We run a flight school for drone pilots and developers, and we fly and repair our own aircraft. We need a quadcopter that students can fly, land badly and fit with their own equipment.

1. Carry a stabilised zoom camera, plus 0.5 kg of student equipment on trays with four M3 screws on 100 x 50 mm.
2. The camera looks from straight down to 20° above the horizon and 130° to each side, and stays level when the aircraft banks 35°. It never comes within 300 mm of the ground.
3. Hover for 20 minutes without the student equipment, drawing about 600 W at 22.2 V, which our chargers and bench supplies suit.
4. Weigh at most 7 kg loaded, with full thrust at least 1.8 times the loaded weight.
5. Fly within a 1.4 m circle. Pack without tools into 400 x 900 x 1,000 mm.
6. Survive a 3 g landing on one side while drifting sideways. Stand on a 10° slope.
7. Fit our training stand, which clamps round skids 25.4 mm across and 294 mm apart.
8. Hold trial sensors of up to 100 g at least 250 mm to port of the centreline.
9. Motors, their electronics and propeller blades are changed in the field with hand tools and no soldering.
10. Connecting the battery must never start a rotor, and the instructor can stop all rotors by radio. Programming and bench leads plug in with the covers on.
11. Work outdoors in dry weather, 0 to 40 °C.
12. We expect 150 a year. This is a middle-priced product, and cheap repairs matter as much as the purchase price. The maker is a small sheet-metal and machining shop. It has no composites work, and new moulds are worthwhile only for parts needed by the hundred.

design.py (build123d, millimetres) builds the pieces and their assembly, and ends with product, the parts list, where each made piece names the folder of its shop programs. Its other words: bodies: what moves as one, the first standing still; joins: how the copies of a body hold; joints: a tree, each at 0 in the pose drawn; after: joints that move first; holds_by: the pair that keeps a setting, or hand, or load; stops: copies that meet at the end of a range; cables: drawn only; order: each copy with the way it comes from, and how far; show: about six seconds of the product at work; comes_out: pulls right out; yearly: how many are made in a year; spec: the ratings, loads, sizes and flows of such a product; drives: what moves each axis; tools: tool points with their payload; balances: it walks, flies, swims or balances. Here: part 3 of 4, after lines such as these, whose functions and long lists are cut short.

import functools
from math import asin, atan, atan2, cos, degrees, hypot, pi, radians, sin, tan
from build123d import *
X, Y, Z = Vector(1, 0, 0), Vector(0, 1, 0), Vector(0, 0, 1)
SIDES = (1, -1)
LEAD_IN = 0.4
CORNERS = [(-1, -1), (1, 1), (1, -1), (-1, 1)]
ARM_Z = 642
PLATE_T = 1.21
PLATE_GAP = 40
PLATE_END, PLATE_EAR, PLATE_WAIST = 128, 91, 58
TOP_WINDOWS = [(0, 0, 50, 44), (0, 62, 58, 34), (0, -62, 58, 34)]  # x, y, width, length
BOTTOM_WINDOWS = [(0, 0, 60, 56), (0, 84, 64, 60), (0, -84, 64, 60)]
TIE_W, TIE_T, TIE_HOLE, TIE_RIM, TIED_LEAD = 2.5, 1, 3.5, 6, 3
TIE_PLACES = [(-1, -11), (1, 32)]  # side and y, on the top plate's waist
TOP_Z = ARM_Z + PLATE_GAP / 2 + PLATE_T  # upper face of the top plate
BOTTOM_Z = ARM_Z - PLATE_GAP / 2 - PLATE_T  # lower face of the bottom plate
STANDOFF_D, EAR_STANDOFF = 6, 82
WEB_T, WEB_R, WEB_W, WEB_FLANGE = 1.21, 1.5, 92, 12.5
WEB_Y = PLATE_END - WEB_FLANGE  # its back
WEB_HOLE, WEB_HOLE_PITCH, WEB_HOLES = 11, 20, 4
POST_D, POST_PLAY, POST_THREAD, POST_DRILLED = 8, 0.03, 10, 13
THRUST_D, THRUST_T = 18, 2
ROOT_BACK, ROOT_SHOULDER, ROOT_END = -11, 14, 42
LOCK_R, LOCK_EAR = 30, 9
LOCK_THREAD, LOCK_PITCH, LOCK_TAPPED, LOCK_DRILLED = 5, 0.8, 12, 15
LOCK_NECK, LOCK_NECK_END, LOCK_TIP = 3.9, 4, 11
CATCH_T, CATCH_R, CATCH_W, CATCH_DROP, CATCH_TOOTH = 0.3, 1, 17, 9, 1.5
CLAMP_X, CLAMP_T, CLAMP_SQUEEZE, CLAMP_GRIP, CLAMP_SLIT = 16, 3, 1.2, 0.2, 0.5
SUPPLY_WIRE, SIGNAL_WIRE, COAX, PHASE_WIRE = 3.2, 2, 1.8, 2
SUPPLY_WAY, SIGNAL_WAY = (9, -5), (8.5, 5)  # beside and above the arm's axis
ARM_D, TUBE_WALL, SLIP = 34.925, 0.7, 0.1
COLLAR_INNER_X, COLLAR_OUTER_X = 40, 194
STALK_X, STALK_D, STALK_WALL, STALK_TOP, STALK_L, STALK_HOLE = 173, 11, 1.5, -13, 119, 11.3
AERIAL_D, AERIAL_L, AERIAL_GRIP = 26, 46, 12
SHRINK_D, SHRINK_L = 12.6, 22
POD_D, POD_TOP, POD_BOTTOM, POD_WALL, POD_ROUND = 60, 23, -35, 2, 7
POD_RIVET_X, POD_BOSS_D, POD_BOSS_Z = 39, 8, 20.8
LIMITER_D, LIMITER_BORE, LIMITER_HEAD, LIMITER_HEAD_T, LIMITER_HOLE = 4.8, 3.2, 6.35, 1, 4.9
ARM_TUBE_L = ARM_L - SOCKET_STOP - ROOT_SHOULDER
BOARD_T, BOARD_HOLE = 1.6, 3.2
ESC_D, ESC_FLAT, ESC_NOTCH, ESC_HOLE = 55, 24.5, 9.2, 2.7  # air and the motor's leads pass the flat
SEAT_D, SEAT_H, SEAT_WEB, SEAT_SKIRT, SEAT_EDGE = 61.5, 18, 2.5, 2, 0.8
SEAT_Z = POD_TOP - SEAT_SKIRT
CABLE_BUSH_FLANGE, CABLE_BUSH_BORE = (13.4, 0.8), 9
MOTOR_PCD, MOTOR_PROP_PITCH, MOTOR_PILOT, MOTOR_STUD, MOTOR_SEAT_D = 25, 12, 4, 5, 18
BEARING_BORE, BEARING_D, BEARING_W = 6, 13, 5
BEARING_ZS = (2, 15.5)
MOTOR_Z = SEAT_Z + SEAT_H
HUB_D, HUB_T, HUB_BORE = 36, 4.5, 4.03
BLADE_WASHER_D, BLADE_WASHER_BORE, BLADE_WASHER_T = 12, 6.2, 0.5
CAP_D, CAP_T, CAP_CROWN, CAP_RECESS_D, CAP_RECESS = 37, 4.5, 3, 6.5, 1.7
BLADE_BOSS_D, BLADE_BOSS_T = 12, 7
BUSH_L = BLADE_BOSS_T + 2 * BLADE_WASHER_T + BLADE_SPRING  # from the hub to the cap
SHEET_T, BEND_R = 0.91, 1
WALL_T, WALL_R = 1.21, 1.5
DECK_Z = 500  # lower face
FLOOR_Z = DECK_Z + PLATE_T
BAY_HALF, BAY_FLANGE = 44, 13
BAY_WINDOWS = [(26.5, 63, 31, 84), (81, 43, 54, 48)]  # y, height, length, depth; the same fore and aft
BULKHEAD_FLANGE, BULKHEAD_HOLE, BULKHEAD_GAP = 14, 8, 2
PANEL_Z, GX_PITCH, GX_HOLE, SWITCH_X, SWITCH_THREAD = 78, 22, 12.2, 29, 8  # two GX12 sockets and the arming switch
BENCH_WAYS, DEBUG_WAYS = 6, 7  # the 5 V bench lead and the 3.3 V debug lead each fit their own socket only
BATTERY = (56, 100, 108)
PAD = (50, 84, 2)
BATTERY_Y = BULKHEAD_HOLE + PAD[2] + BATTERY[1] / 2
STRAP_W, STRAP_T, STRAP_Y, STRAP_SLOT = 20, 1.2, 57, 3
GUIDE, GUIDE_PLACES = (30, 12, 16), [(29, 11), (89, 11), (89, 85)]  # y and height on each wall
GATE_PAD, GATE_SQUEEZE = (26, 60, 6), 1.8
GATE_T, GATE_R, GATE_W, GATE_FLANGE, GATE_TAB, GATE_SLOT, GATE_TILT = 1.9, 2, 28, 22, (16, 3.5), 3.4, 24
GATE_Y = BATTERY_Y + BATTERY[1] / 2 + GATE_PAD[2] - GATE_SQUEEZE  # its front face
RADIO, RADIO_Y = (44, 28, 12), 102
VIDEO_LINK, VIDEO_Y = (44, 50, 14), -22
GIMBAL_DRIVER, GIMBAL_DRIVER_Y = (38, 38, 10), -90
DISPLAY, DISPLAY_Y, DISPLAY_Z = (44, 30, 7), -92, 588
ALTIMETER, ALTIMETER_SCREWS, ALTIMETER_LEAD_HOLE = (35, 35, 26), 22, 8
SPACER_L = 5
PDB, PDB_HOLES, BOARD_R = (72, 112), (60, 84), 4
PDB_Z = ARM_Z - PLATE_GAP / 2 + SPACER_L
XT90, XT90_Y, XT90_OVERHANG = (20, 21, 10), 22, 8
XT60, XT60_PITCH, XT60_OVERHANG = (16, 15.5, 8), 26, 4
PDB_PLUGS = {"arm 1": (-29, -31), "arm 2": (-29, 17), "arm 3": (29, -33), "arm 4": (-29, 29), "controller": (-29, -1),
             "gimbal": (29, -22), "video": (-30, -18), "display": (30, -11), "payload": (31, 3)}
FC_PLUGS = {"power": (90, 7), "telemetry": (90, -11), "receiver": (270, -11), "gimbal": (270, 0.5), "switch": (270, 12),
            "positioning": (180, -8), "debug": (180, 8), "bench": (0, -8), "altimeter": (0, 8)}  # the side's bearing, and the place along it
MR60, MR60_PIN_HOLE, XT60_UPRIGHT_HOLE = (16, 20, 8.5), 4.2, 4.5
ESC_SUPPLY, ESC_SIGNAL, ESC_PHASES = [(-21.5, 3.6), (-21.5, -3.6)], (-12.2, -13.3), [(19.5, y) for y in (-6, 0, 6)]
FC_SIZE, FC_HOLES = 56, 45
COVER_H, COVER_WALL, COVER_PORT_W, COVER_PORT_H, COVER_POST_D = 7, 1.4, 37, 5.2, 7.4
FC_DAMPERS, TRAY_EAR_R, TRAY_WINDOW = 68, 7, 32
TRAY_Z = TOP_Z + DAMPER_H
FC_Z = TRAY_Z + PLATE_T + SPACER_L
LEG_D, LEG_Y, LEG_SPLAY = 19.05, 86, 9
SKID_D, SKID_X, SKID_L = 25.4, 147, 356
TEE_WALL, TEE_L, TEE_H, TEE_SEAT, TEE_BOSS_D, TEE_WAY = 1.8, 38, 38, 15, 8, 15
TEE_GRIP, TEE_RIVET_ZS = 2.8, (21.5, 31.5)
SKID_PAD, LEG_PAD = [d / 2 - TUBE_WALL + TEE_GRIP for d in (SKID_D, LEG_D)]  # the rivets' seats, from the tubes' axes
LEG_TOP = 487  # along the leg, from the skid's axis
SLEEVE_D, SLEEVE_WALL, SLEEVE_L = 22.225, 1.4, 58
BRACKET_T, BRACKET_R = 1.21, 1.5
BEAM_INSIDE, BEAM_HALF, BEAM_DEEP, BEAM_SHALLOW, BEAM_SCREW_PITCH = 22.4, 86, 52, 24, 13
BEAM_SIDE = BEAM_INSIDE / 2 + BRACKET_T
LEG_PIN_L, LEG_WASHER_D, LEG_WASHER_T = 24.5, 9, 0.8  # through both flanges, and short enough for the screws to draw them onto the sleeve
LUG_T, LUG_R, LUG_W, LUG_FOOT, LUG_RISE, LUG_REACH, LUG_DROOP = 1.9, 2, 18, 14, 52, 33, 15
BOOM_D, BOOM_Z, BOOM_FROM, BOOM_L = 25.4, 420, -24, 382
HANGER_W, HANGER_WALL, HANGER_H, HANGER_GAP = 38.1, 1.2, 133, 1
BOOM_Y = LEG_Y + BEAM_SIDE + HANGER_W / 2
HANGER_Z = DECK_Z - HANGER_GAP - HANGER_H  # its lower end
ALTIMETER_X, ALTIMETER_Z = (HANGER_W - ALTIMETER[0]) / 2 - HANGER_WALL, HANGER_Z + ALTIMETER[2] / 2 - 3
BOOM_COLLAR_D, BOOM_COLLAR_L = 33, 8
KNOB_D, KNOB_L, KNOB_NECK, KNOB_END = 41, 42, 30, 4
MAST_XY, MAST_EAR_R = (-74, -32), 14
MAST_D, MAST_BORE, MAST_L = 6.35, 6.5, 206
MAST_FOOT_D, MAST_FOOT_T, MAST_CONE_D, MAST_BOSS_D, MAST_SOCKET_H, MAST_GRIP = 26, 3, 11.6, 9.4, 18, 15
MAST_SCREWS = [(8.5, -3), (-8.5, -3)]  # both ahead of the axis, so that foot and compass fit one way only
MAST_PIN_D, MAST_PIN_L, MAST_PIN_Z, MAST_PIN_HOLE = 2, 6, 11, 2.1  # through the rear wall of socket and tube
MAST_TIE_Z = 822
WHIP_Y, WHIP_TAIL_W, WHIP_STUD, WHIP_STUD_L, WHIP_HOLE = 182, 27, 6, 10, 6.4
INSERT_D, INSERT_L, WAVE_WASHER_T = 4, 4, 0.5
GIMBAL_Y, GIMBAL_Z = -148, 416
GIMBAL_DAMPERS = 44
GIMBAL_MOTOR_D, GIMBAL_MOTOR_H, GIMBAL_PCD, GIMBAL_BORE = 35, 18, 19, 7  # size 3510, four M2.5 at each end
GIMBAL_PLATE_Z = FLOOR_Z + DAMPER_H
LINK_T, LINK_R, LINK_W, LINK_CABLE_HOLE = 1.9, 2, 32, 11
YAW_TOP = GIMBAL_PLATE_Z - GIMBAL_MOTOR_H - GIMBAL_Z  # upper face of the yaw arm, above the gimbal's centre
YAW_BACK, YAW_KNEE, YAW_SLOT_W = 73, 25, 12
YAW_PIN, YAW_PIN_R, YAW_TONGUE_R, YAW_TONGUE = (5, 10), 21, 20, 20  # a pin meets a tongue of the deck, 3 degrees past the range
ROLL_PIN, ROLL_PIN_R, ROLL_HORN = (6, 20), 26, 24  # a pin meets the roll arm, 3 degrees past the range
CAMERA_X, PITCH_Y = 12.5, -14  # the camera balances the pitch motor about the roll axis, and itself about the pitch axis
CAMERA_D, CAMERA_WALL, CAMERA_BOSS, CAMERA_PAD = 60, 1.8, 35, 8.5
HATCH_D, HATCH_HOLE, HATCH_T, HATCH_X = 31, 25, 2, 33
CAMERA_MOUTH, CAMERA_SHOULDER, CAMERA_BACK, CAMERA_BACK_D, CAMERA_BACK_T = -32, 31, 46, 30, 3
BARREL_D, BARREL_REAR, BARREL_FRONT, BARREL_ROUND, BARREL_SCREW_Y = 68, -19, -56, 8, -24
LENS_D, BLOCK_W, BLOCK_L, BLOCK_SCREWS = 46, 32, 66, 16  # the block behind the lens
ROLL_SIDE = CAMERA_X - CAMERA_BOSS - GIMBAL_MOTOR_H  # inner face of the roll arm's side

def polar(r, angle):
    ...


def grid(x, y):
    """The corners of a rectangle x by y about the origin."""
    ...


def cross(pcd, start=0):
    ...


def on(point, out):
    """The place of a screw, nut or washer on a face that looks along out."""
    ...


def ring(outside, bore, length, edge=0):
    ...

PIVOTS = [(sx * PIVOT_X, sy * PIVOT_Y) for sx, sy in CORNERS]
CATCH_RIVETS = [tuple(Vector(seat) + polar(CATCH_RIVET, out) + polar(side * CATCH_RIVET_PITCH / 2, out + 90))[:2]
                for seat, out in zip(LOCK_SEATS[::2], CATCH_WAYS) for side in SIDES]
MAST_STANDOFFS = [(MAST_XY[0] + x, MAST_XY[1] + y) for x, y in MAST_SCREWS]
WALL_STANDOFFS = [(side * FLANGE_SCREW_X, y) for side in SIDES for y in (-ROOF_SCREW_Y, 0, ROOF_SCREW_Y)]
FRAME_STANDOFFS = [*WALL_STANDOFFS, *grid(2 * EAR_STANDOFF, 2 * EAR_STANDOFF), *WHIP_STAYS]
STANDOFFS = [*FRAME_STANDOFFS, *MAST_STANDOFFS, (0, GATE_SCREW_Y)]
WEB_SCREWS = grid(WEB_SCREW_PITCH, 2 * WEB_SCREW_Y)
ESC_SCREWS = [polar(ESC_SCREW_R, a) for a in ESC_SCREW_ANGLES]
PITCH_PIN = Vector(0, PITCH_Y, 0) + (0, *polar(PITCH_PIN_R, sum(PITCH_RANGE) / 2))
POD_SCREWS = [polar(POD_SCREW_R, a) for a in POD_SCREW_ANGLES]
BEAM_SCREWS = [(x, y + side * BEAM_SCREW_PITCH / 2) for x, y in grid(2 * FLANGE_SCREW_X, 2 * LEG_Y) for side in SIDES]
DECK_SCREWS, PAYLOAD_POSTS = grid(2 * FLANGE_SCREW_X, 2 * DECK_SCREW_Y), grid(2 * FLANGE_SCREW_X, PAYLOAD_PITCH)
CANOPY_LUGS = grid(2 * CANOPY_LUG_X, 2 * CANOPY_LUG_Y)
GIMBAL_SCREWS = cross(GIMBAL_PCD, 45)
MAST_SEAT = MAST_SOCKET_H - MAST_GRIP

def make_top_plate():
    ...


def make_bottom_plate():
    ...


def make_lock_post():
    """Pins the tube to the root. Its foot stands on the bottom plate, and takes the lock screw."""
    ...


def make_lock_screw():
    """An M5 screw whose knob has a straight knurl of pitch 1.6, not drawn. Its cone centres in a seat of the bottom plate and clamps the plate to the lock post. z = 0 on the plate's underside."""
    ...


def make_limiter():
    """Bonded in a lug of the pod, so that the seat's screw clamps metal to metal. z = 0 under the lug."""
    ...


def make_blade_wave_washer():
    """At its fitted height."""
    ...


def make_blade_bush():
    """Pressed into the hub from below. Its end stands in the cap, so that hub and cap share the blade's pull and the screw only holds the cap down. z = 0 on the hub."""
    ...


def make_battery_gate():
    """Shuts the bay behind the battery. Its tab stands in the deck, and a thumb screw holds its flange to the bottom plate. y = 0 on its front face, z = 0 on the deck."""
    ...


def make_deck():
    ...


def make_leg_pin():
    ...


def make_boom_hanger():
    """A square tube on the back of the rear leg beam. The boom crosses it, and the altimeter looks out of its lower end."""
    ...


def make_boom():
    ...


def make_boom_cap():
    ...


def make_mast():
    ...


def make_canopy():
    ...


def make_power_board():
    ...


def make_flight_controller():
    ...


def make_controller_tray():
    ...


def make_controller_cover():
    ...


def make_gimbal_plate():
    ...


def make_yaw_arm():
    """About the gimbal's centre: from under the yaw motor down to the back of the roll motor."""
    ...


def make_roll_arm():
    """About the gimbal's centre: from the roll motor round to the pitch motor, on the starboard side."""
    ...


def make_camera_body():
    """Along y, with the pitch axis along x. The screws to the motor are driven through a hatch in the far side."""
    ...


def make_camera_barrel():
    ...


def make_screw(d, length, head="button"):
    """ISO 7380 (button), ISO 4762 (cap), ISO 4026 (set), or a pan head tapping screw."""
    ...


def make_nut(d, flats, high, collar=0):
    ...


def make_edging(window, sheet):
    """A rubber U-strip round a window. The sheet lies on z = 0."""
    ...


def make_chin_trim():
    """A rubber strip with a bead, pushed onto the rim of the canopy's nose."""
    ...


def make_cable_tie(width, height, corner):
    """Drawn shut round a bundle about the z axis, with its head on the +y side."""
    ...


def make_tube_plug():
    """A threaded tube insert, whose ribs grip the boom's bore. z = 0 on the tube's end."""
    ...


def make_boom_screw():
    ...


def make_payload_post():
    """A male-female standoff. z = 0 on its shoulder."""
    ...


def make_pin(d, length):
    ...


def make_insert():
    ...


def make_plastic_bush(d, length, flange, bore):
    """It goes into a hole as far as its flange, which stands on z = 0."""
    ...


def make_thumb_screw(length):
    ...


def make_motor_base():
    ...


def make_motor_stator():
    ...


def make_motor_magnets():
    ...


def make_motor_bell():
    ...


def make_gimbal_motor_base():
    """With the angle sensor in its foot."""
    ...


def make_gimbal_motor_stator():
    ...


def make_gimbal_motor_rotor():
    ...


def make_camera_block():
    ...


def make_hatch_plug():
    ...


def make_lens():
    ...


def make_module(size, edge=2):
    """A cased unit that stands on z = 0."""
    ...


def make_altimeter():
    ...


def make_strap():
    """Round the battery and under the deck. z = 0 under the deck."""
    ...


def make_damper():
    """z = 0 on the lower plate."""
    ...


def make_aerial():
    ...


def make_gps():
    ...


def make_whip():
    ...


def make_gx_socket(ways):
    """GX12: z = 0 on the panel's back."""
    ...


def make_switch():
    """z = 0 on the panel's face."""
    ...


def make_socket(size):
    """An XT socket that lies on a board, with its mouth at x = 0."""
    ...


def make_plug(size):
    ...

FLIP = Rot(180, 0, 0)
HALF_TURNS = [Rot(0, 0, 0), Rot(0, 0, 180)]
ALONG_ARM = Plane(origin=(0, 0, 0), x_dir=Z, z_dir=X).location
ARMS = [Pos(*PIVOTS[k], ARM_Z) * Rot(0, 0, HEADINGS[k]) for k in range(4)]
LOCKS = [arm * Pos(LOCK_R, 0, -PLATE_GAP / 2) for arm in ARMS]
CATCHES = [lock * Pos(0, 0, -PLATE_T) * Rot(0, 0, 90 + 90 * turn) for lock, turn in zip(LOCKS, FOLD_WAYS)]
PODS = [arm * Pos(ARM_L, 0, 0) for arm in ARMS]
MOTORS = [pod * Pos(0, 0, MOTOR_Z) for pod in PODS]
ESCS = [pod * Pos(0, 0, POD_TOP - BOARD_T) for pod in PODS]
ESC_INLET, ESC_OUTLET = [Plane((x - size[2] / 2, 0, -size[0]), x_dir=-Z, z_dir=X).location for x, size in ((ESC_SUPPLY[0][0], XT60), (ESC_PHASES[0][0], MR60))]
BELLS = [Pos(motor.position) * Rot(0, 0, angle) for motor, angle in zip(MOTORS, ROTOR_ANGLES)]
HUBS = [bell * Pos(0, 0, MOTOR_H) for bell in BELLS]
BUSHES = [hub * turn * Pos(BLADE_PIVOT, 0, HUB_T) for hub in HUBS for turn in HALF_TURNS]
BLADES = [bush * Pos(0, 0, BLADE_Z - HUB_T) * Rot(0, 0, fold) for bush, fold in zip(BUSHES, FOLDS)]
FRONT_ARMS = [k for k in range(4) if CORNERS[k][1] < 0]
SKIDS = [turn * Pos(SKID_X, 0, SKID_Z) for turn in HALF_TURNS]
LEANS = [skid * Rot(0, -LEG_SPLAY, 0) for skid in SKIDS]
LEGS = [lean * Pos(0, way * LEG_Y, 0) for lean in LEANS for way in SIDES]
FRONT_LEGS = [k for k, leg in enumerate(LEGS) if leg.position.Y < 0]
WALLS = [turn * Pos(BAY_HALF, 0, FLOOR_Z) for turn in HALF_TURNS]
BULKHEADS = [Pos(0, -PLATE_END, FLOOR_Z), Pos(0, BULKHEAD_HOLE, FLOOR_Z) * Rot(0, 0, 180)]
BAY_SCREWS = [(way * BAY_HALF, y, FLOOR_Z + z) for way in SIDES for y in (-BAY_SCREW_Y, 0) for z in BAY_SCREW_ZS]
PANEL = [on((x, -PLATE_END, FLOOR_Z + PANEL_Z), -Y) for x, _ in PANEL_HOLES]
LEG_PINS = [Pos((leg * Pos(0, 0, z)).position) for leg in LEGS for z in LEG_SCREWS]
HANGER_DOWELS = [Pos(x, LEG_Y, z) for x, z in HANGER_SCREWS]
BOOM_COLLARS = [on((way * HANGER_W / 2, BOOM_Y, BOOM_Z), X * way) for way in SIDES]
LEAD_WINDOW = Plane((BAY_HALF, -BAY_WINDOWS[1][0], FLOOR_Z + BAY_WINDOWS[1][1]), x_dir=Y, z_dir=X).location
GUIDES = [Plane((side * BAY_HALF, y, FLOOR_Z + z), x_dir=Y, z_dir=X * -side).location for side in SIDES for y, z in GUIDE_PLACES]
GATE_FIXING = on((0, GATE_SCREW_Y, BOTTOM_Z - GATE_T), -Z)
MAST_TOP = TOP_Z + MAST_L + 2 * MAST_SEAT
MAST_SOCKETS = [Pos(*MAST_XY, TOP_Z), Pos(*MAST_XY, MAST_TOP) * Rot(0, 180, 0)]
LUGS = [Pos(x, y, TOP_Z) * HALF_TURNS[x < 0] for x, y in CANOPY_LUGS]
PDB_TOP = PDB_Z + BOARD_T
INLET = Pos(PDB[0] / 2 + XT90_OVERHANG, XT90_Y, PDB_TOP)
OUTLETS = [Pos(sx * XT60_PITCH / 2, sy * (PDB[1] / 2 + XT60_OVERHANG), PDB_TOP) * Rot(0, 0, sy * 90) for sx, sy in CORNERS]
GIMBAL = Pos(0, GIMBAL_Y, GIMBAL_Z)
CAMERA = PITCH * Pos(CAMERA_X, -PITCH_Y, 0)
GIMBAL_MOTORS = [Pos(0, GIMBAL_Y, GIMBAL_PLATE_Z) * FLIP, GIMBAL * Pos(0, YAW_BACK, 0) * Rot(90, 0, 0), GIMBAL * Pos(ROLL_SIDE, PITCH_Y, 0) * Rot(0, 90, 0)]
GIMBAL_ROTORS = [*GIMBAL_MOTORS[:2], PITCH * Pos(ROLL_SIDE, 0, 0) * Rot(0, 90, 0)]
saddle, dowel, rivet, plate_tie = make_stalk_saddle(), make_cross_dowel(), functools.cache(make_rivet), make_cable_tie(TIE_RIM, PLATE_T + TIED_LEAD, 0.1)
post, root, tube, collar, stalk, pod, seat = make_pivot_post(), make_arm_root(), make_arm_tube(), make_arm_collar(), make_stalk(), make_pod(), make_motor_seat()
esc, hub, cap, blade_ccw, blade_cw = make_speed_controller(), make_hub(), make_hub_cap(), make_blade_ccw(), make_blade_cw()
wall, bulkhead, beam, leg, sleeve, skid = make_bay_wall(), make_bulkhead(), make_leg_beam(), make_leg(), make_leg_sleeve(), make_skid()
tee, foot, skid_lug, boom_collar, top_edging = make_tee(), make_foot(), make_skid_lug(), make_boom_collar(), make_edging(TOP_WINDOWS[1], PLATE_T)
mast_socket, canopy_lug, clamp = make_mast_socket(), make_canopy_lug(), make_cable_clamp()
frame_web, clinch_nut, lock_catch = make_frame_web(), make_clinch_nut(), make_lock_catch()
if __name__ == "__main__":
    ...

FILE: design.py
    lock_post, lock_screw, limiter, leg_pin, bush = make_lock_post(), make_lock_screw(), make_limiter(), make_leg_pin(), make_blade_bush()
    aerial, damper, thumb_screw, payload_post, guide = make_aerial(), make_damper(), make_thumb_screw(6), make_payload_post(), make_module(GUIDE)
    motor_base, motor_stator, motor_bell, magnets = make_motor_base(), make_motor_stator(), make_motor_bell(), make_motor_magnets()
    gimbal_base, gimbal_stator, gimbal_rotor = make_gimbal_motor_base(), make_gimbal_motor_stator(), make_gimbal_motor_rotor()
    arm_socket, arm_plug, phase_socket, phase_plug, screw = make_socket(XT60), make_plug(XT60), make_socket(MR60), make_plug(MR60), functools.cache(make_screw)
    nut, gx_nut, wave_washer = make_nut(3, 5.5, 2.4, 1.6), make_nut(12, 14, 2), ring(7, 3.2, WAVE_WASHER_T)
    bearing, standoff, spacer = ring(BEARING_D, BEARING_BORE, BEARING_W), ring(STANDOFF_D, 3, PLATE_GAP), ring(6, 3.2, SPACER_L)
    thrust, insert, leg_washer = ring(THRUST_D, POST_D + 0.2, THRUST_T), make_insert(), ring(LEG_WASHER_D, 3.2, LEG_WASHER_T)
    blade_washer, blade_spring = ring(BLADE_WASHER_D, BLADE_WASHER_BORE, BLADE_WASHER_T), make_blade_wave_washer()
    shrink_sleeve, mast_pin, stop_pin = ring(SHRINK_D, STALK_D, SHRINK_L), make_pin(MAST_PIN_D, MAST_PIN_L), ring(ROLL_PIN[0], 3, ROLL_PIN[1], 0.2)
    cable_bush = make_plastic_bush(LINK_CABLE_HOLE - SLIP, PLATE_T, CABLE_BUSH_FLANGE, CABLE_BUSH_BORE)
    assembly = Compound(children=[
        Pos(0, 0, BOTTOM_Z) * make_bottom_plate(),  # Bottom plate-1
        Pos(0, 0, TOP_Z - PLATE_T) * make_top_plate(),  # Top plate-1
        Pos(*BOTTOM_WINDOWS[2][:2], BOTTOM_Z) * make_edging(BOTTOM_WINDOWS[2], PLATE_T),  # Bottom edging-1
        *[Pos(x, y, TOP_Z - PLATE_T) * top_edging for x, y, _, _ in TOP_WINDOWS[1:]],  # Top edging
        *[Pos(x, y, ARM_Z - PLATE_GAP / 2) * standoff for x, y in STANDOFFS],  # Standoff
        *[on((x, y, BOTTOM_Z - WALL_T * ((x, y) in WALL_STANDOFFS)), -Z) * screw(3, 8) for x, y in FRAME_STANDOFFS + MAST_STANDOFFS],  # Frame screw, thread lock
        *[Pos(x, y, TOP_Z) * screw(3, 8) for x, y in STANDOFFS if (x, y) not in MAST_STANDOFFS],  # Frame screw, thread lock
        *[turn * Pos(0, WEB_Y, ARM_Z) * frame_web for turn in HALF_TURNS],  # Frame web
        *[on((x, y, ARM_Z - way * (PLATE_GAP / 2 - WEB_T)), Z * way) * clinch_nut for way in SIDES for x, y in WEB_SCREWS],  # Web nut
        *[on((x, y, z), way) * screw(3, 8) for z, way in ((BOTTOM_Z, -Z), (TOP_Z, Z)) for x, y in WEB_SCREWS],  # Web screw, thread lock
        *[Pos(x, y, ARM_Z - PLATE_GAP / 2) * post for x, y in PIVOTS],  # Pivot post
        *[on((x, y, z), way) * screw(4, 8) for z, way in ((BOTTOM_Z, -Z), (TOP_Z, Z)) for x, y in PIVOTS],  # Post screw, thread lock
        *[on((x, y, ARM_Z - way * PLATE_GAP / 2), Z * way) * thrust for way in SIDES for x, y in PIVOTS],  # Thrust washer

        *[arm * root for arm in ARMS],  # Arm root
        *[arm * Pos(CLAMP_X, 0, 0) * Plane.YZ.location * clamp for arm in ARMS],  # Cable clamp
        *[lock * lock_post for lock in LOCKS],  # Lock post
        *[lock * Pos(0, 0, -PLATE_T) * lock_screw for lock in LOCKS],  # Lock screw
        *[place * lock_catch for place in CATCHES],  # Lock catch
        *[on((x, y, BOTTOM_Z - CATCH_T), -Z) * rivet(CATCH_T + PLATE_T) for x, y in CATCH_RIVETS],  # Catch rivet
        *[arm * Pos(ROOT_SHOULDER, 0, 0) * ALONG_ARM * tube for arm in ARMS],  # Arm tube
        *[arm * Pos(COLLAR_OUTER_X, 0, 0) * ALONG_ARM * collar for arm in ARMS],  # Arm collar
        *[ARMS[k] * Pos(COLLAR_INNER_X, 0, 0) * ALONG_ARM * collar for k in FRONT_ARMS],  # Arm collar
        *[arm * Pos(STALK_X, 0, 0) * saddle for arm in ARMS],  # Stalk saddle
        *[arm * Pos(STALK_X, 0, STALK_TOP) * FLIP * stalk for arm in ARMS],  # Stalk
        *[arm * Pos(STALK_X, 0, STALK_TOP - STALK_L + AERIAL_GRIP) * FLIP * aerial for arm in ARMS],  # Drop antenna
        *[arm * Pos(STALK_X, 0, STALK_TOP - STALK_L + AERIAL_GRIP) * shrink_sleeve for arm in ARMS],  # Stalk sleeve
        *[place * pod for place in PODS],  # Pod
        *[place * on((-POD_RIVET_X, 0, way * POD_BOSS_Z), Z * way) * rivet(POD_BOSS_Z - ARM_D / 2 + TUBE_WALL) for place in PODS for way in SIDES],  # Pod rivet
        *[place * Pos(x, y, 0) * limiter for place in PODS for x, y in POD_SCREWS],  # Limiter
        *[place * esc for place in ESCS],  # Speed controller
        *[place * on((x, y, 0), -Z) * screw(2.5, 6) for place in ESCS for x, y in ESC_SCREWS],  # Board screw, nylon patch
        *[place * ESC_INLET * arm_socket for place in ESCS],  # Supply socket
        *[place * ESC_INLET * arm_plug for place in ESCS],  # Supply plug
        *[place * ESC_OUTLET * phase_socket for place in ESCS],  # Phase socket
        *[place * ESC_OUTLET * phase_plug for place in ESCS],  # Phase plug
        *[place * Pos(0, 0, SEAT_Z) * seat for place in PODS],  # Motor seat
        *[place * on((x, y, -LIMITER_HEAD_T), -Z) * screw(3, 30, "cap") for place in PODS for x, y in POD_SCREWS],  # Seat screw, thread lock
        *[motor * motor_base for motor in MOTORS],  # Motor base
        *[motor * motor_stator for motor in MOTORS],  # Motor stator
        *[motor * Pos(0, 0, z) * bearing for motor in MOTORS for z in BEARING_ZS],  # Motor bearing
        *[motor * on((x, y, -SEAT_WEB), -Z) * screw(3, 6) for motor in MOTORS for x, y in cross(MOTOR_PCD, 45)],  # Motor screw, thread lock

        *[bell * motor_bell for bell in BELLS],  # Motor bell
        *[bell * magnets for bell in BELLS],  # Motor magnets
        *[place * hub for place in HUBS],  # Propeller hub
        *[place * Pos(0, way * MOTOR_PROP_PITCH / 2, HUB_T) * screw(3, 8, "cap") for place in HUBS for way in SIDES],  # Hub screw, thread lock
        *[place * bush for place in BUSHES],  # Blade bush
        *[place * Pos(0, 0, z) * blade_washer for z in (0, BLADE_WASHER_T + BLADE_BOSS_T) for place in BUSHES],  # Blade washer
        *[place * Pos(0, 0, 2 * BLADE_WASHER_T + BLADE_BOSS_T) * blade_spring for place in BUSHES],  # Blade wave washer
        *[place * blade_ccw for place in BLADES[:4]],  # Blade CCW
        *[place * blade_cw for place in BLADES[4:]],  # Blade CW
        *[place * Pos(0, 0, HUB_T + BUSH_L) * cap for place in HUBS],  # Hub cap
        *[place * Pos(0, 0, BUSH_L + CAP_T - CAP_RECESS) * screw(3, 8) for place in BUSHES],  # Blade screw, thread lock

        Pos(0, 0, DECK_Z) * make_deck(),  # Deck-1
        *[place * wall for place in WALLS],  # Bay wall
        *[place * bulkhead for place in BULKHEADS],  # Bulkhead
        *[on(Vector(p) + X * WALL_T * p[0] / BAY_HALF, X * p[0]) * screw(3, 8) for p in BAY_SCREWS],  # Bay screw
        *[on(Vector(p) - X * SHEET_T * p[0] / BAY_HALF, X * -p[0]) * nut for p in BAY_SCREWS],  # Bay nut
        LEAD_WINDOW * make_edging(BAY_WINDOWS[1], WALL_T),  # Wall edging-1
        *[Pos(0, way * LEG_Y, DECK_Z) * beam for way in SIDES],  # Leg beam
        *[on((x, y, DECK_Z - BRACKET_T), -Z) * screw(3, 10) for x, y in BEAM_SCREWS],  # Beam screw
        *[Pos(x, y, FLOOR_Z + WALL_T) * nut for x, y in BEAM_SCREWS],  # Beam nut
        *[on((x, y, DECK_Z), -Z) * screw(3, 8) for x, y in DECK_SCREWS],  # Deck screw
        *[Pos(x, y, DECK_Z) * payload_post for x, y in PAYLOAD_POSTS],  # Payload post
        *[Pos(x, y, FLOOR_Z + WALL_T) * nut for x, y in DECK_SCREWS + PAYLOAD_POSTS],  # Deck nut

        *[lean * Pos(0, SKID_L / 2, 0) * Rot(90, 0, 0) * skid for lean in LEANS],  # Skid
        *[place * turn * Pos(0, SKID_L / 2, 0) * foot for place in SKIDS for turn in HALF_TURNS],  # Foot
        *[place * tee for place in LEGS],  # Tee
        *[place * Pos(0, 0, TEE_SEAT) * leg for place in LEGS],  # Leg
        *[place * Pos(0, 0, LEG_TOP - SLEEVE_L) * sleeve for place in LEGS],  # Leg sleeve
        *[LEGS[k] * Pos(-LEG_PAD, 0, 0) * skid_lug for k in FRONT_LEGS],  # Skid lug
        *[place * on((-SKID_PAD, 0, 0), -X) * rivet(TEE_GRIP) for place in LEGS],  # Tee rivet
        *[place * on((-LEG_PAD, 0, z), -X) * rivet(TEE_GRIP) for k, place in enumerate(LEGS) if k not in FRONT_LEGS for z in TEE_RIVET_ZS],  # Tee rivet
        *[place * on((SKID_PAD, 0, 0), X) * rivet(TEE_GRIP) for place in LEGS],  # Tee rivet
        *[LEGS[k] * on((-LEG_PAD - LUG_T, 0, z), -X) * rivet(TEE_GRIP + LUG_T) for k in FRONT_LEGS for z in TEE_RIVET_ZS],  # Lug rivet
        *[place * on((0, -LEG_PIN_L / 2, 0), Y) * leg_pin for place in LEG_PINS],  # Leg pin
        *[place * on((0, way * BEAM_SIDE, 0), Y * way) * leg_washer for way in SIDES for place in LEG_PINS],  # Leg washer
        *[place * on((0, way * (BEAM_SIDE + LEG_WASHER_T), 0), Y * way) * screw(3, 8) for way in SIDES for place in LEG_PINS],  # Leg screw, thread lock

        Pos(0, BOOM_Y, HANGER_Z) * make_boom_hanger(),  # Boom hanger-1
        *[place * on((0, -BEAM_INSIDE / 2, 0), Y) * dowel for place in HANGER_DOWELS],  # Cross dowel
        *[place * on((0, y, 0), Y * y) * screw(3, 8) for y in (-BEAM_SIDE, BEAM_SIDE + HANGER_WALL) for place in HANGER_DOWELS],  # Hanger screw, thread lock
        Pos(BOOM_FROM, BOOM_Y, BOOM_Z) * ALONG_ARM * make_boom(),  # Boom-1
        *[place * boom_collar for place in BOOM_COLLARS],  # Boom collar
        on((BOOM_FROM + BOOM_L + KNOB_END, BOOM_Y, BOOM_Z), -X) * make_boom_cap(),  # Boom cap-1
        on((BOOM_FROM, BOOM_Y, BOOM_Z), -X) * make_tube_plug(),  # Boom plug-1
        BOOM_COLLARS[1] * Pos(0, 0, BOOM_COLLAR_L) * make_boom_screw(),  # Boom screw-1
        Pos(ALTIMETER_X, BOOM_Y, ALTIMETER_Z) * make_altimeter(),  # Radar altimeter-1
        *[on((HANGER_W / 2, BOOM_Y + side * ALTIMETER_SCREWS / 2, ALTIMETER_Z), X) * screw(3, 6) for side in SIDES],  # Altimeter screw, nylon patch

        Pos(0, BATTERY_Y - 4, FLOOR_Z) * make_module(PAD),  # Battery pad-1
        Pos(0, BULKHEAD_HOLE, FLOOR_Z + PAD[2] + BATTERY[2] / 2) * Rot(-90, 0, 0) * make_module(PAD),  # Battery pad-2
        Pos(0, BATTERY_Y, FLOOR_Z + PAD[2]) * make_module(BATTERY, 5),  # Battery-1
        Pos(0, STRAP_Y, DECK_Z) * make_strap(),  # Battery strap-1
        *[place * guide for place in GUIDES],  # Battery guide
        Pos(0, GATE_Y, FLOOR_Z) * make_battery_gate(),  # Battery gate-1
        Pos(0, GATE_Y, FLOOR_Z + PAD[2] + BATTERY[2] / 2) * Rot(90, 0, 0) * make_module(GATE_PAD),  # Gate pad-1
        GATE_FIXING * wave_washer,  # Gate washer-1
        GATE_FIXING * Pos(0, 0, WAVE_WASHER_T) * make_thumb_screw(8),  # Gate screw-1
        Pos(0, VIDEO_Y, FLOOR_Z) * make_module(VIDEO_LINK),  # Video transmitter-1
        Pos(0, GIMBAL_DRIVER_Y, FLOOR_Z) * make_module(GIMBAL_DRIVER),  # Gimbal controller-1
        Plane((BAY_HALF + WALL_T, DISPLAY_Y, DISPLAY_Z), x_dir=Y, z_dir=X).location * make_module(DISPLAY),  # Voltage display-1

        PANEL[0] * Pos(0, 0, -SHEET_T) * make_gx_socket(BENCH_WAYS),  # Bench socket-1
        PANEL[1] * Pos(0, 0, -SHEET_T) * make_gx_socket(DEBUG_WAYS),  # Debug socket-1
        *[place * gx_nut for place in PANEL[:2]],  # Socket nut
        PANEL[2] * make_switch(),  # Arming switch-1
        PANEL[2] * make_nut(SWITCH_THREAD, 11, 1.8),  # Switch nut-1

        Pos(0, 0, PDB_Z) * make_power_board(),  # Power board-1
        *[Pos(x, y, PDB_Z - SPACER_L) * spacer for x, y in grid(*PDB_HOLES)],  # Board spacer
        *[on((x, y, BOTTOM_Z), -Z) * screw(3, 14) for x, y in grid(*PDB_HOLES)],  # Power board screw
        *[Pos(x, y, PDB_TOP) * nut for x, y in grid(*PDB_HOLES)],  # Board nut
        INLET * make_socket(XT90),  # Battery socket-1
        INLET * make_plug(XT90),  # Battery plug-1
        *[place * arm_socket for place in OUTLETS],  # Arm socket
        *[place * arm_plug for place in OUTLETS],  # Arm plug
        *[Pos(x, y, TOP_Z) * damper for x, y in grid(FC_DAMPERS, FC_DAMPERS)],  # Damper
        Pos(0, 0, TRAY_Z) * make_controller_tray(),  # Controller tray-1
        *[Pos(x, y, FC_Z - SPACER_L) * spacer for x, y in grid(FC_HOLES, FC_HOLES)],  # Board spacer
        Pos(0, 0, FC_Z) * make_flight_controller(),  # Flight controller-1
        Pos(0, 0, FC_Z + BOARD_T) * make_controller_cover(),  # Controller cover-1
        *[Pos(x, y, FC_Z + BOARD_T + COVER_H) * screw(3, 20) for x, y in grid(FC_HOLES, FC_HOLES)],  # Controller screw
        *[on((x, y, TRAY_Z), -Z) * nut for x, y in grid(FC_HOLES, FC_HOLES)],  # Board nut
        Pos(0, -RADIO_Y, TOP_Z) * make_module(RADIO),  # Control receiver-1
        Pos(0, RADIO_Y, TOP_Z) * make_module(RADIO),  # Telemetry radio-1
        *[place * mast_socket for place in MAST_SOCKETS],  # Mast socket
        *[place * on((0, MAST_CONE_D / 2 - LEAD_IN, MAST_PIN_Z), -Y) * mast_pin for place in MAST_SOCKETS],  # Mast pin
        *[MAST_SOCKETS[0] * Pos(x, y, MAST_FOOT_T) * screw(3, 10) for x, y in MAST_SCREWS],  # Mast screw, thread lock
        *[MAST_SOCKETS[1] * Pos(x, y, MAST_FOOT_T) * screw(3, 8) for x, y in MAST_SCREWS],  # Compass screw, nylon patch
        Pos(*MAST_XY, TOP_Z + MAST_SEAT) * make_mast(),  # Mast-1
        Pos(*MAST_XY, MAST_TOP) * make_gps(),  # GPS receiver-1
        Pos(0, WHIP_Y, TOP_Z) * make_whip(),  # Whip antenna-1
        on((0, WHIP_Y, TOP_Z - PLATE_T), -Z) * make_nut(WHIP_STUD, 10, 5.2, 1.8),  # Whip nut-1
        on((-WEB_HOLE_PITCH / 2, WEB_Y, ARM_Z), -Y) * cable_bush,  # Cable bush-4
        *[Pos(side * (PLATE_WAIST - TIE_RIM / 2), y, TOP_Z + (TIED_LEAD - PLATE_T) / 2) * Rot(-90, 0, 0) * plate_tie for side, y in TIE_PLACES],  # Plate tie
        Pos(*MAST_XY, MAST_TIE_Z) * Pos(0, -TIED_LEAD / 2) * make_cable_tie(MAST_D, MAST_D + TIED_LEAD, MAST_D / 2 - 0.1),  # Mast tie-1

        Pos(0, 0, 0) * make_canopy(),  # Canopy-1
        Pos(0, 0, 0) * make_chin_trim(),  # Chin trim-1
        *[place * canopy_lug for place in LUGS],  # Canopy lug
        *[place * FLIP * insert for place in LUGS],  # Lug insert
        *[on((x, y, TOP_Z - PLATE_T), -Z) * wave_washer for x, y in CANOPY_LUGS],  # Canopy washer
        *[on((x, y, TOP_Z - PLATE_T - WAVE_WASHER_T), -Z) * thumb_screw for x, y in CANOPY_LUGS],  # Canopy screw

        *[Pos(x, GIMBAL_Y + y, FLOOR_Z) * damper for x, y in grid(GIMBAL_DAMPERS, GIMBAL_DAMPERS)],  # Damper
        Pos(0, GIMBAL_Y, GIMBAL_PLATE_Z) * make_gimbal_plate(),  # Gimbal plate-1
        *[place * gimbal_base for place in GIMBAL_MOTORS],  # Gimbal motor base
        *[place * gimbal_stator for place in GIMBAL_MOTORS],  # Gimbal motor stator
        *[place * gimbal_rotor for place in GIMBAL_ROTORS],  # Gimbal motor rotor
        *[place * on((x, y, -t), -Z) * screw(2.5, 5) for place, t in zip(GIMBAL_MOTORS, (PLATE_T, LINK_T, LINK_T)) for x, y in GIMBAL_SCREWS],  # Gimbal screw, thread lock
        *[place * Pos(x, y, GIMBAL_MOTOR_H + LINK_T) * screw(2.5, 5) for place in GIMBAL_ROTORS[:2] for x, y in GIMBAL_SCREWS],  # Gimbal screw, thread lock
        GIMBAL_MOTORS[0] * on((0, 0, -PLATE_T), -Z) * cable_bush,  # Cable bush-1
        GIMBAL_ROTORS[0] * Pos(0, 0, GIMBAL_MOTOR_H + LINK_T) * cable_bush,  # Cable bush-2
        GIMBAL_MOTORS[2] * on((0, 0, -LINK_T), -Z) * cable_bush,  # Cable bush-3
        GIMBAL * make_yaw_arm(),  # Yaw arm-1
        GIMBAL * Pos(0, -YAW_PIN_R, YAW_TOP) * ring(YAW_PIN[0], 2.5, YAW_PIN[1], 0.2),  # Yaw stop-1
        GIMBAL * on((0, -YAW_PIN_R, YAW_TOP - LINK_T), -Z) * screw(2.5, 5),  # Gimbal screw, thread lock-21
        GIMBAL * on((0, YAW_BACK, -ROLL_PIN_R), -Y) * stop_pin,  # Roll stop-1
        GIMBAL * on((0, YAW_BACK + LINK_T, -ROLL_PIN_R), Y) * screw(3, 6),  # Stop screw, thread lock-1
        GIMBAL * make_roll_arm(),  # Roll arm-1
        GIMBAL * on(PITCH_PIN + X * ROLL_SIDE, X) * stop_pin,  # Pitch stop-1
        GIMBAL * on(PITCH_PIN + X * (ROLL_SIDE - LINK_T), -X) * screw(3, 6),  # Stop screw, thread lock-2
        CAMERA * make_camera_body(),  # Camera body-1
        *[GIMBAL_ROTORS[2] * Pos(x, y, GIMBAL_MOTOR_H + CAMERA_PAD) * screw(2.5, 12) for x, y in GIMBAL_SCREWS],  # Camera screw, nylon patch
        CAMERA * on((HATCH_X, PITCH_Y, 0), X) * make_hatch_plug(),  # Hatch plug-1
        CAMERA * make_camera_block(),  # Camera block-1
        CAMERA * make_lens(),  # Camera lens-1
        *[CAMERA * on((way * BLOCK_SCREWS / 2, CAMERA_BACK, 0), Y) * screw(2.5, 6) for way in SIDES],  # Block screw, nylon patch
        CAMERA * make_camera_barrel(),  # Camera barrel-1
        *[CAMERA * on((0, BARREL_SCREW_Y, way * (BARREL_D / 2 - 2)), Z * way) * screw(2.2, 6.5, "pan") for way in SIDES],  # Barrel screw
    ])


# The product

FOUR = range(4)
BLACK, ORANGE, RED, WHITE, GREY = "#232427", "#e1461a", "#b8281c", "#f4f4f2", "#7c8081"
ALLOY, PLATE_ALLOY, SHEET_ALLOY, NYLON = "aluminium 6061-T6", "aluminium 7075-T6", "aluminium 5052-H32", "PA6-GF30"
MOTOR = "brushless outrunner motor 5010, 380 KV, 22.2 V, 25 A"
GIMBAL_MOTOR = "brushless gimbal motor 3510, hollow shaft, with magnetic encoder, 12 V, 1 A"
ZOOM = "zoom camera block 1080p, 10x, with inertial sensor, 12 V 3 W"
BLADE_SWING = 96
BLADE_NAMES = [f"Blade {hand}-{n + 1}" for hand in ("CCW", "CW") for n in FOUR]
FASTENERS = {  # liquid thread lock cracks ABS and ASA, so screws that touch them come with a nylon patch
    "Frame screw, thread lock": "ISO7380 M3x8", "Post screw, thread lock": "ISO7380 M4x8", "Seat screw, thread lock": "ISO4762 M3x30", "Motor screw, thread lock": "ISO7380 M3x6",
    "Hub screw, thread lock": "ISO4762 M3x8", "Blade screw, thread lock": "ISO7380 M3x8", "Bay screw": "ISO7380 M3x8", "Beam screw": "ISO7380 M3x10", "Deck screw": "ISO7380 M3x8",
    "Leg screw, thread lock": "ISO7380 M3x8", "Hanger screw, thread lock": "ISO7380 M3x8", "Altimeter screw, nylon patch": "ISO7380 M3x6",
    "Power board screw": "ISO7380 M3x14", "Controller screw": "ISO7380 M3x20", "Mast screw, thread lock": "ISO7380 M3x10", "Board screw, nylon patch": "ISO7380 M2.5x6",
    "Gimbal screw, thread lock": "ISO7380 M2.5x5", "Stop screw, thread lock": "ISO7380 M3x6", "Camera screw, nylon patch": "ISO7380 M2.5x12",
    "Block screw, nylon patch": "ISO7380 M2.5x6", "Barrel screw": "TAPPING 2.2x6.5", "Canopy washer": "DIN137 M3", "Gate washer": "DIN137 M3",
    "Web screw, thread lock": "ISO7380 M3x8", "Web nut": "CLINCH M3",
    "Whip nut": "ISO7040 M6", "Lug insert": "INSERT M3x4", **{f"{where} nut": "ISO10511 M3" for where in ("Bay", "Beam", "Deck", "Board")}}
SHORT_RIVET, LONG_RIVET = "blind rivet 3.2 x 6, dome, aluminium, grip 1.5 to 3.5", "blind rivet 3.2 x 8, dome, aluminium, grip 3.5 to 5"


def made(material, finish, *names):
    return {name: {"folder": name.lower().replace(" ", "_"), "material": material, "finish": finish, **({"threads": THREADS[name]} if name in THREADS else {})} for name in names}


def bought(name, material, finish, grams, threads=(), **more):
    return {"bought": name, "material": material, "finish": finish, "grams": grams, **({"threads": list(threads)} if threads else {}), **more}


def thread(male, d, pitch, start, end):
    return {"male": male, "d": d, "pitch": pitch, "from": list(start), "to": list(end)}


def tapped(d, pitch, places, z0, z1):
    return [thread(False, d, pitch, (x, y, z0), (x, y, z1)) for x, y in places]


THREADS = {"Lock post": tapped(LOCK_THREAD, LOCK_PITCH, [(0, 0)], 0, LOCK_TAPPED), "Lock screw": [thread(True, LOCK_THREAD, LOCK_PITCH, (0, 0, LOCK_NECK_END), (0, 0, LOCK_TIP))]}


def copies(piece, count=1, group=0):
    """The names of a piece's copies, in groups of so many."""
    return [f"{piece}-{group * count + n + 1}" for n in range(count)]


def one(piece, k=0):
    return f"{piece}-{k + 1}"


def at(place, x=0, y=0, z=0):
    return (place * Pos(x, y, z)).position


def way(place, x, y, z):
    return at(place, x, y, z) - place.position


def put(names, side=Z, travel=60):
    return {"put": [names] if isinstance(names, str) else names, "from": side, "travel": travel}


def group(name, steps, side, travel=60):
    return [{"group": name, "steps": steps}, put("@" + name, side, travel)]


def arm_collars(k):
    return [one("Arm collar", k), *([one("Arm collar", 4 + FRONT_ARMS.index(k))] if k in FRONT_ARMS else [])]


def arm_copies(k):
    singles = ("Arm root", "Lock post", "Arm tube", "Stalk saddle", "Stalk", "Stalk sleeve", "Drop antenna", "Pod", "Speed controller", "Supply socket", "Supply plug", "Phase socket", "Phase plug",
               "Motor seat", "Motor base", "Motor stator", "Cable clamp")
    pairs = [name for piece in ("Pod rivet", "Motor bearing") for name in copies(piece, 2, k)]
    fours = [name for piece in ("Limiter", "Seat screw, thread lock", "Motor screw, thread lock", "Board screw, nylon patch") for name in copies(piece, 4, k)]
    return [*[one(piece, k) for piece in singles], *pairs, *fours, *arm_collars(k)]


def rotor_copies(k):
    pairs = [name for piece in ("Hub screw, thread lock", "Blade bush", "Blade washer", "Blade wave washer", "Blade screw, thread lock") for name in copies(piece, 2, k)]
    return [*[one(piece, k) for piece in ("Motor bell", "Motor magnets", "Propeller hub", "Hub cap")], *pairs, *copies("Blade washer", 2, 4 + k)]


def gimbal_motor(k):
    return [one(f"Gimbal motor {part}", k) for part in ("base", "stator", "rotor")]


# Order of assembly

def bay_steps():
    inward = [X * -p[0] / BAY_HALF for p in BAY_SCREWS]
    return [put("Deck-1"), put(copies("Leg beam", 2), -Z), put(copies("Bay wall", 2), Z), put("Wall edging-1", X, 10),
            put([*copies("Beam screw", 8), *copies("Deck screw", 4), *copies("Payload post", 4)], -Z, 15), put([*copies("Beam nut", 8), *copies("Deck nut", 8)], Z, 10),
            put(copies("Bulkhead", 2), Z, 130),
            *[step for n in (0, 1) for step in (put(copies("Bay screw", 4, n), -inward[4 * n], 15), put(copies("Bay nut", 4, n), inward[4 * n], 10))],
            put(["Bench socket-1", "Debug socket-1", "Arming switch-1"], Y, 20), put([*copies("Socket nut", 2), "Switch nut-1"], -Y, 15),
            *[put(copies("Battery guide", 3, n), X * -side, 15) for n, side in enumerate(SIDES)],
            put(["Battery pad-1", "Video transmitter-1", "Gimbal controller-1"], Z, 130), put("Battery pad-2", Y, 20)]


def skid_steps(n):
    """Each skid is bonded and riveted to its legs in a jig, and is changed with them."""
    lean, legs = LEANS[n], (2 * n, 2 * n + 1)
    up, out, along = way(lean, 0, 0, 1), way(lean, 1, 0, 0), way(lean, 0, 1, 0)
    steps = [put(one("Skid", n)), *[put(one("Tee", k), along * side, 120) for k, side in zip(legs, SIDES)], put(copies("Leg", 2, n), up, 40), put(one("Skid lug", n), -out, 20),
             put([*copies("Tee rivet", 2, n), *copies("Tee rivet", 2, 2 + n), *copies("Lug rivet", 2, n)], -out, 15), put(copies("Tee rivet", 2, 4 + n), out, 15),
             *[put(one("Foot", k), along * side, 30) for k, side in zip(legs, SIDES)], put(copies("Leg sleeve", 2, n), up, 60)]
    return [*group(f"skid {n + 1}", steps, way(SKIDS[n], 1, 0, 0), 60), put(copies("Leg pin", 4, n), along, 30),
            *[put(copies(piece, 4, n + 2 * m), Y * side, 12) for m, side in enumerate(SIDES) for piece in ("Leg washer", "Leg screw, thread lock")]]


def boom_steps():
    """The starboard collar stays on the hanger. The thumb screw draws the boom's own collar against the hanger's port side."""
    boom = [put("Boom-1"), put("Boom collar-1", -X, 60), put("Boom cap-1", X, 50), put("Boom plug-1", -X, 20)]
    return [*[put(copies("Cross dowel", 4)[n::2], -Z, 30) for n in (0, 1)], put(copies("Hanger screw, thread lock", 4), -Y, 12),
            *group("hanger", [put("Boom hanger-1"), put("Boom collar-2", -X, 25)], Y, 50), put(copies("Hanger screw, thread lock", 4, 1), Y, 50),
            put("Radar altimeter-1", -Z, 40), put(copies("Altimeter screw, nylon patch", 2), X, 10), *group("boom", boom, X, 60), put("Boom screw-1", -X, 15)]


def floor_steps():
    board = [put("Power board-1"), put(["Battery socket-1", *copies("Arm socket", 4)], Z, 20)]
    web = lambda n, *more: group(f"web {n + 1}", [put(one("Frame web", n)), *[put(copies("Web nut", 2, n + 2 * m), Z * side, 10) for m, side in enumerate(SIDES)], *more], Z, 20)
    plate = [put("Bottom plate-1"), put(copies("Lock catch", 4), -Z, 15), put(copies("Catch rivet", 8), -Z, 15), put("Bottom edging-1", Z, 10), put(copies("Board spacer", 4), Z, 10), *group("power board", board, Z, 20), put(copies("Power board screw", 4), -Z, 20),
             put(copies("Board nut", 4), Z, 10), put(copies("Pivot post", 4), Z, 20), put(copies("Post screw, thread lock", 4), -Z, 15),
             *web(0, put("Cable bush-4", -Y, 10)), put(copies("Web screw, thread lock", 2), -Z, 15), *web(1), put(copies("Web screw, thread lock", 2, 1), -Z, 15)]
    return [*group("bottom plate", plate, Z), put(copies("Standoff", len(STANDOFFS) - 1), Z, 20), put(copies("Frame screw, thread lock", len(STANDOFFS) - 1), -Z, 10),
            put("Voltage display-1", X, 20), put(copies("Thrust washer", 4), Z, 50)]


def arm_steps(k):
    """Root, tube and pod are bonded and pinned in a jig. With four screws out, the seat lifts off with motor and speed controller, on leads long enough to unplug above the pod."""
    out = way(ARMS[k], 1, 0, 0)
    motor = [*[one(f"Motor {part}", k) for part in ("base", "stator", "bell", "magnets")], *copies("Motor bearing", 2, k)]
    board = [put(one("Speed controller", k)), put([one("Supply socket", k), one("Phase socket", k)], -Z, 20)]
    seat = [put(one("Motor seat", k)), put(motor, Z, 20), put(copies("Motor screw, thread lock", 4, k), -Z, 25), *group(f"speed controller {k + 1}", board, -Z, 20),
            put([*copies("Board screw, nylon patch", 4, k), one("Phase plug", k), one("Supply plug", k)], -Z, 20)]
    steps = [put(one("Arm root", k)), put(one("Cable clamp", k), out, 30), put(one("Arm tube", k), out, 40), put(one("Lock post", k), -Z, 45),
             *[put(collar, out, ARM_TUBE_L) for collar in reversed(arm_collars(k))],
             put(one("Stalk saddle", k), -Z, 20), put(one("Stalk", k), -Z, 35), put(one("Stalk sleeve", k), -Z, 40), put(one("Drop antenna", k), -Z, 20),
             put(one("Pod", k), out, 30), *[put(name, Z * side, 20) for name, side in zip(copies("Pod rivet", 2, k), SIDES)], put(copies("Limiter", 4, k), -Z, 60),
             *group(f"motor {k + 1}", seat, Z, 40), put(copies("Seat screw, thread lock", 4, k), -Z, 65)]
    return [*group(f"arm {k + 1}", steps, Z, 60), put(one("Lock screw", k), -Z, 15), put(one("Arm plug", k), Y * CORNERS[k][1], 12)]


def roof_steps():
    tray = [put("Controller tray-1"), put(copies("Board spacer", 4, 1), Z, 10), put("Flight controller-1", Z, 20), put("Controller cover-1", Z, 20),
            put(copies("Controller screw", 4), Z, 25), put(copies("Board nut", 4, 1), -Z, 10)]
    mast = [put("Mast socket-1"), put("Mast-1", Z, 25), put("Mast socket-2", Z, 25), put(copies("Mast pin", 2), Y, 10), put("GPS receiver-1", Z, 15), put(copies("Compass screw, nylon patch", 2), -Z, 12)]
    *screws, last = copies("Frame screw, thread lock", 2 * len(STANDOFFS) - 3)[len(STANDOFFS) - 1:]
    plate = [put("Top plate-1"), put([*copies("Damper", 4), *copies("Top edging", 2)], Z, 15), *group("flight controller", tray, Z, 20), put(["Control receiver-1", "Telemetry radio-1", "Whip antenna-1"], Z, 20),
             put(["Whip nut-1", f"Standoff-{len(STANDOFFS)}"], -Z, 14), put(last, Z, 15)]
    return [put(copies("Thrust washer", 4, 1), Z, 10), *group("top plate", plate, Z), put([*screws, *copies("Post screw, thread lock", 4, 1), *copies("Web screw, thread lock", 4, 1)], Z, 15),
            *group("mast", mast, Z, 15), put(copies("Mast screw, thread lock", 2), Z, 15), {"put": [*copies("Plate tie", 2), "Mast tie-1"], "in_place": "tied"}]


def gimbal_steps():
    ahead, up = way(CAMERA, 0, -1, 0), way(CAMERA, 0, 0, 1)
    camera = [put("Camera body-1"), put(gimbal_motor(2), -X, 20), put(copies("Camera screw, nylon patch", 4), X, 70), put("Hatch plug-1", X, 12), put(["Camera block-1", "Camera lens-1"], ahead, 100),
              put(copies("Block screw, nylon patch", 2), -ahead, 10), put("Camera barrel-1", ahead, 45), put("Barrel screw-1", up, 10), put("Barrel screw-2", -up, 10)]
    roll = [put("Roll arm-1"), put("Cable bush-3", -X, 10), put(gimbal_motor(1), Y, 20), put(copies("Gimbal screw, thread lock", 4, 4), -Y, 10), *group("camera", camera, -Y, 100),
            put(copies("Gimbal screw, thread lock", 4, 2), -X, 10), put("Pitch stop-1", Z, 30), put("Stop screw, thread lock-2", -X, 10)]
    yaw = [put("Yaw arm-1"), put("Cable bush-2", -Z, 10), put(gimbal_motor(0), Z, 20), put(copies("Gimbal screw, thread lock", 4, 3), -Z, 10), *group("roll link", roll, -Z, 80), put(copies("Gimbal screw, thread lock", 4, 1), Y, 10),
           put("Yaw stop-1", Z, 20), put("Gimbal screw, thread lock-21", -Z, 10), put("Roll stop-1", -Z, 20), put("Stop screw, thread lock-1", Y, 10)]
    return [put(copies("Damper", 4, 1), Z, 15), {"put": ["Gimbal plate-1"], "path": [4 * Z, -60 * Y]}, *group("gimbal", yaw, -Z, 30), put([*copies("Gimbal screw, thread lock", 4), "Cable bush-1"], Z, 10)]


def propeller_steps():
    """Blades are paired within 0.05 g. Each propeller is balanced on a mandrel, and run in a cage to 1.2 times its top speed."""
    hub = lambda k: group(f"hub {k + 1}", [put(one("Propeller hub", k)), put(copies("Blade bush", 2, k), -Z, 20)], Z, 15)
    return [*[step for k in FOUR for step in hub(k)], put(copies("Hub screw, thread lock", 8), Z, 15), put(copies("Blade washer", 8), Z, 15),
            put(BLADE_NAMES, Z, 20), put(copies("Blade washer", 8, 1), Z, 10), put(copies("Blade wave washer", 8), Z, 10), put(copies("Hub cap", 4), Z, 15),
            put(copies("Blade screw, thread lock", 8), Z, 20)]


def closing_steps():
    canopy = [put("Canopy-1"), put(copies("Canopy lug", 4), -Z, 60), put(copies("Lug insert", 4), -Z, 10), put("Chin trim-1", -Z, 10)]
    tilt = {"at": [0, GATE_Y + GATE_T, FLOOR_Z], "axis": -X, "angle": GATE_TILT}
    return [put("Battery-1", Y, 140), {"put": ["Battery strap-1"], "in_place": "threaded"},
            {"group": "gate", "steps": [put("Battery gate-1"), put("Gate pad-1", -Y, 10)]}, {"put": ["@gate"], "turn": tilt, "path": [(0, *polar(5, 90 - GATE_TILT)), 90 * Y]},
            put("Gate washer-1", -Z, 10), put("Gate screw-1", -Z, 12), put("Battery plug-1", X, 15),
            {"group": "canopy", "steps": canopy}, {"put": ["@canopy"], "path": [110 * Z, -320 * Y]}, put(copies("Canopy washer", 4), -Z, 8), put(copies("Canopy screw", 4), -Z, 8)]


# Cables

def on_body(body, place, *points):
    return [(body, at(place, *point)) for point in points]


def on_frame(*points):
    return [("frame", Vector(point)) for point in points]


def cable(d, colour, *stretches):
    route = [point for stretch in stretches for point in stretch]
    chords = [(b - a).normalized() for (_, a), (_, b) in zip(route, route[1:])]
    ways = [(a + b).normalized() for a, b in zip([chords[0], *chords], [*chords, chords[-1]])]
    return {"d": d, "finish": f"{colour} plastic", "through": [[body, point, heading] for (body, point), heading in zip(route, ways)]}


def at_power_board(name, high=4):
    x, y = PDB_PLUGS[name]
    return on_frame((x, y, PDB_TOP + high), (x, y, PDB_TOP + high + 5))


def at_controller(name):
    bearing, along = FC_PLUGS[name]
    return on_body("frame", Pos(0, 0, FC_Z + BOARD_T + 2.4) * Rot(0, 0, bearing), (FC_SIZE / 2 - 1, along, 0), (FC_SIZE / 2 + 4, along, 0))


def arm_cables(k):
    """Two supply wires, a signal pair and the antenna's lead each lie in a loop between the plates, with 30 mm to spare for the fold, and pass both posts inside the root.
    In the pod, a second loop lets the seat lift 60 mm. The motor's three leads pass the board's flat and are plugged in below it."""
    arm, (sx, sy) = f"arm {k + 1}", CORNERS[k]
    in_arm, in_pod, on_board = [functools.partial(on_body, arm, place[k]) for place in (ARMS, PODS, ESCS)]
    mirrored = lambda *points: on_frame(*[(sx * x, sy * y, z) for x, y, z in points])
    clamped = lambda side, hole: in_arm(*[(x, side * hole[0], hole[1]) for x in (ROOT_BACK, 0, CLAMP_X, CLAMP_X + CLAMP_T, LOCK_R, LOCK_R + 15)])
    loop = lambda outer, z: mirrored((17 - 3 * outer, 100 + 2 * outer, z), (27, 108 + 3 * outer, z), (36 + 3 * outer, 99 + outer, z), (38 + 3 * outer, 84 + outer, z), (49 + outer, 76 + 4 * outer, z), (58 - 4 * outer, 86 + 5 * outer, z))
    under = -2 * XT60[0]
    supply = [cable(SUPPLY_WIRE, colour, on_body("frame", OUTLETS[k], (XT60[0], side * 3.6, 4), (XT60[0] + 8, side * 3.6, 4)), loop(side * sx * sy, ARM_Z - 8), clamped(side, SUPPLY_WAY),
                    in_arm((STALK_X, side * 10, -5)), in_pod((-38, side * 11, -2), (-20, side * 13, 0), (-2, side * 11, 2), (7, side * 8, -12), (0, side * 5, -25), (-14, y, -26)),
                    on_board((x, y, under - 6), (x, y, under)))
              for side, colour, (x, y) in zip(SIDES, ("red", "black"), ESC_SUPPLY)]
    x, y = PDB_PLUGS[arm]
    signal = cable(SIGNAL_WIRE, "white", at_power_board(arm), on_frame((x * 0.7, y + sy * 10, ARM_Z + 4)), mirrored((16, 72, ARM_Z + 4)), loop(sx * sy, ARM_Z + 3), clamped(1, SIGNAL_WAY),
                   in_arm((STALK_X, 9, 6)), in_pod((-36, 10, 7), (-18, 13, 8), (2, 12, 10), (10, 2, 0), (4, -9, -12), (-8, -12, -10)), on_board((*ESC_SIGNAL, -16), (*ESC_SIGNAL, -6)))
    if k in FRONT_ARMS:
        radio = mirrored((10, RADIO_Y - RADIO[1] / 2, TOP_Z + 6), (10, RADIO_Y - 22, TOP_Z + 6), (10, 68, TOP_Z - 2), (11, 76, ARM_Z + 9))
    else:
        video = VIDEO_Y - VIDEO_LINK[1] / 2
        radio = on_frame((sx * 14, video, FLOOR_Z + 8), (sx * 14, video - 10, FLOOR_Z + 8), (sx * 17, video - 18, FLOOR_Z + 18), (sx * 26, -70, FLOOR_Z + 60), (sx * 27, -68, BOTTOM_Z),
                         (sx * 33, -62, PDB_Z + 6), (sx * 41, -44, PDB_Z + 8), (sx * 41, -10, ARM_Z), (sx * 41, 40, ARM_Z + 3), (sx * 30, 58, ARM_Z + 6), (sx * 16, 80, ARM_Z + 7))
    aerial = cable(COAX, "black", radio, loop(-sx * sy, ARM_Z + 7), clamped(-1, SIGNAL_WAY),
                   in_arm((STALK_X - 40, -3, 6), (STALK_X - 14, 0, 5), (STALK_X - 3, 0, -2), (STALK_X, 0, STALK_TOP), (STALK_X, 0, -40), (STALK_X, 0, STALK_TOP - STALK_L)))
    gap = (ESC_FLAT + POD_D / 2 - POD_WALL) / 2
    phases = [cable(PHASE_WIRE, "black", in_pod((x, -y * 0.4, MOTOR_Z + 6), (x + 0.5, -y * 0.4, MOTOR_Z - 2), (gap - 2, -y * 0.4, POD_TOP + 7)),
                    on_board((gap, -y * 0.4, BOARD_T), (gap, -y * 0.4, -8), (gap - 0.5, -y, under + 1), (gap - 4, y + swing, under - drop), (x + 1, y + swing / 2, under - drop - 7), (x, y, under - 5), (x, y, under)))
              for (x, y), swing, drop in zip(ESC_PHASES, (13, 13, -13), (6, 10, 7))]
    return [*supply, signal, aerial, *phases]


def battery_cables():
    """The leads leave the pack at the bay's open end, beside the gate, and hang in a loop along the port side. Unplugged, they come out with the pack."""
    top, back = FLOOR_Z + PAD[2] + BATTERY[2], BATTERY_Y + BATTERY[1] / 2
    lead = lambda side: on_frame(*[(x, y, top + z + 3.5 * side) for x, y, z in ((21, back, -16), (21, back + 8, -16), (28, PLATE_END + 6, -16), (46, PLATE_END + 12, -17), (66, PLATE_END + 2, -19),
                                                                                (82, 104, -24), (94, 76, -28))], (102 + 2 * side, 48 + 2 * side, top - 16 + 2 * side), (97 + 2 * side, XT90_Y + 7 + 5 * side, top + 7),
                                 (84, XT90_Y + 5.5 * side, PDB_TOP + 3))
    return [cable(5, colour, lead(side), on_body("frame", INLET, (XT90[0] + 6, 5.5 * side, 5), (XT90[0], 5.5 * side, 5))) for side, colour in zip(SIDES, ("#f0ece4", "#f0a070"))]
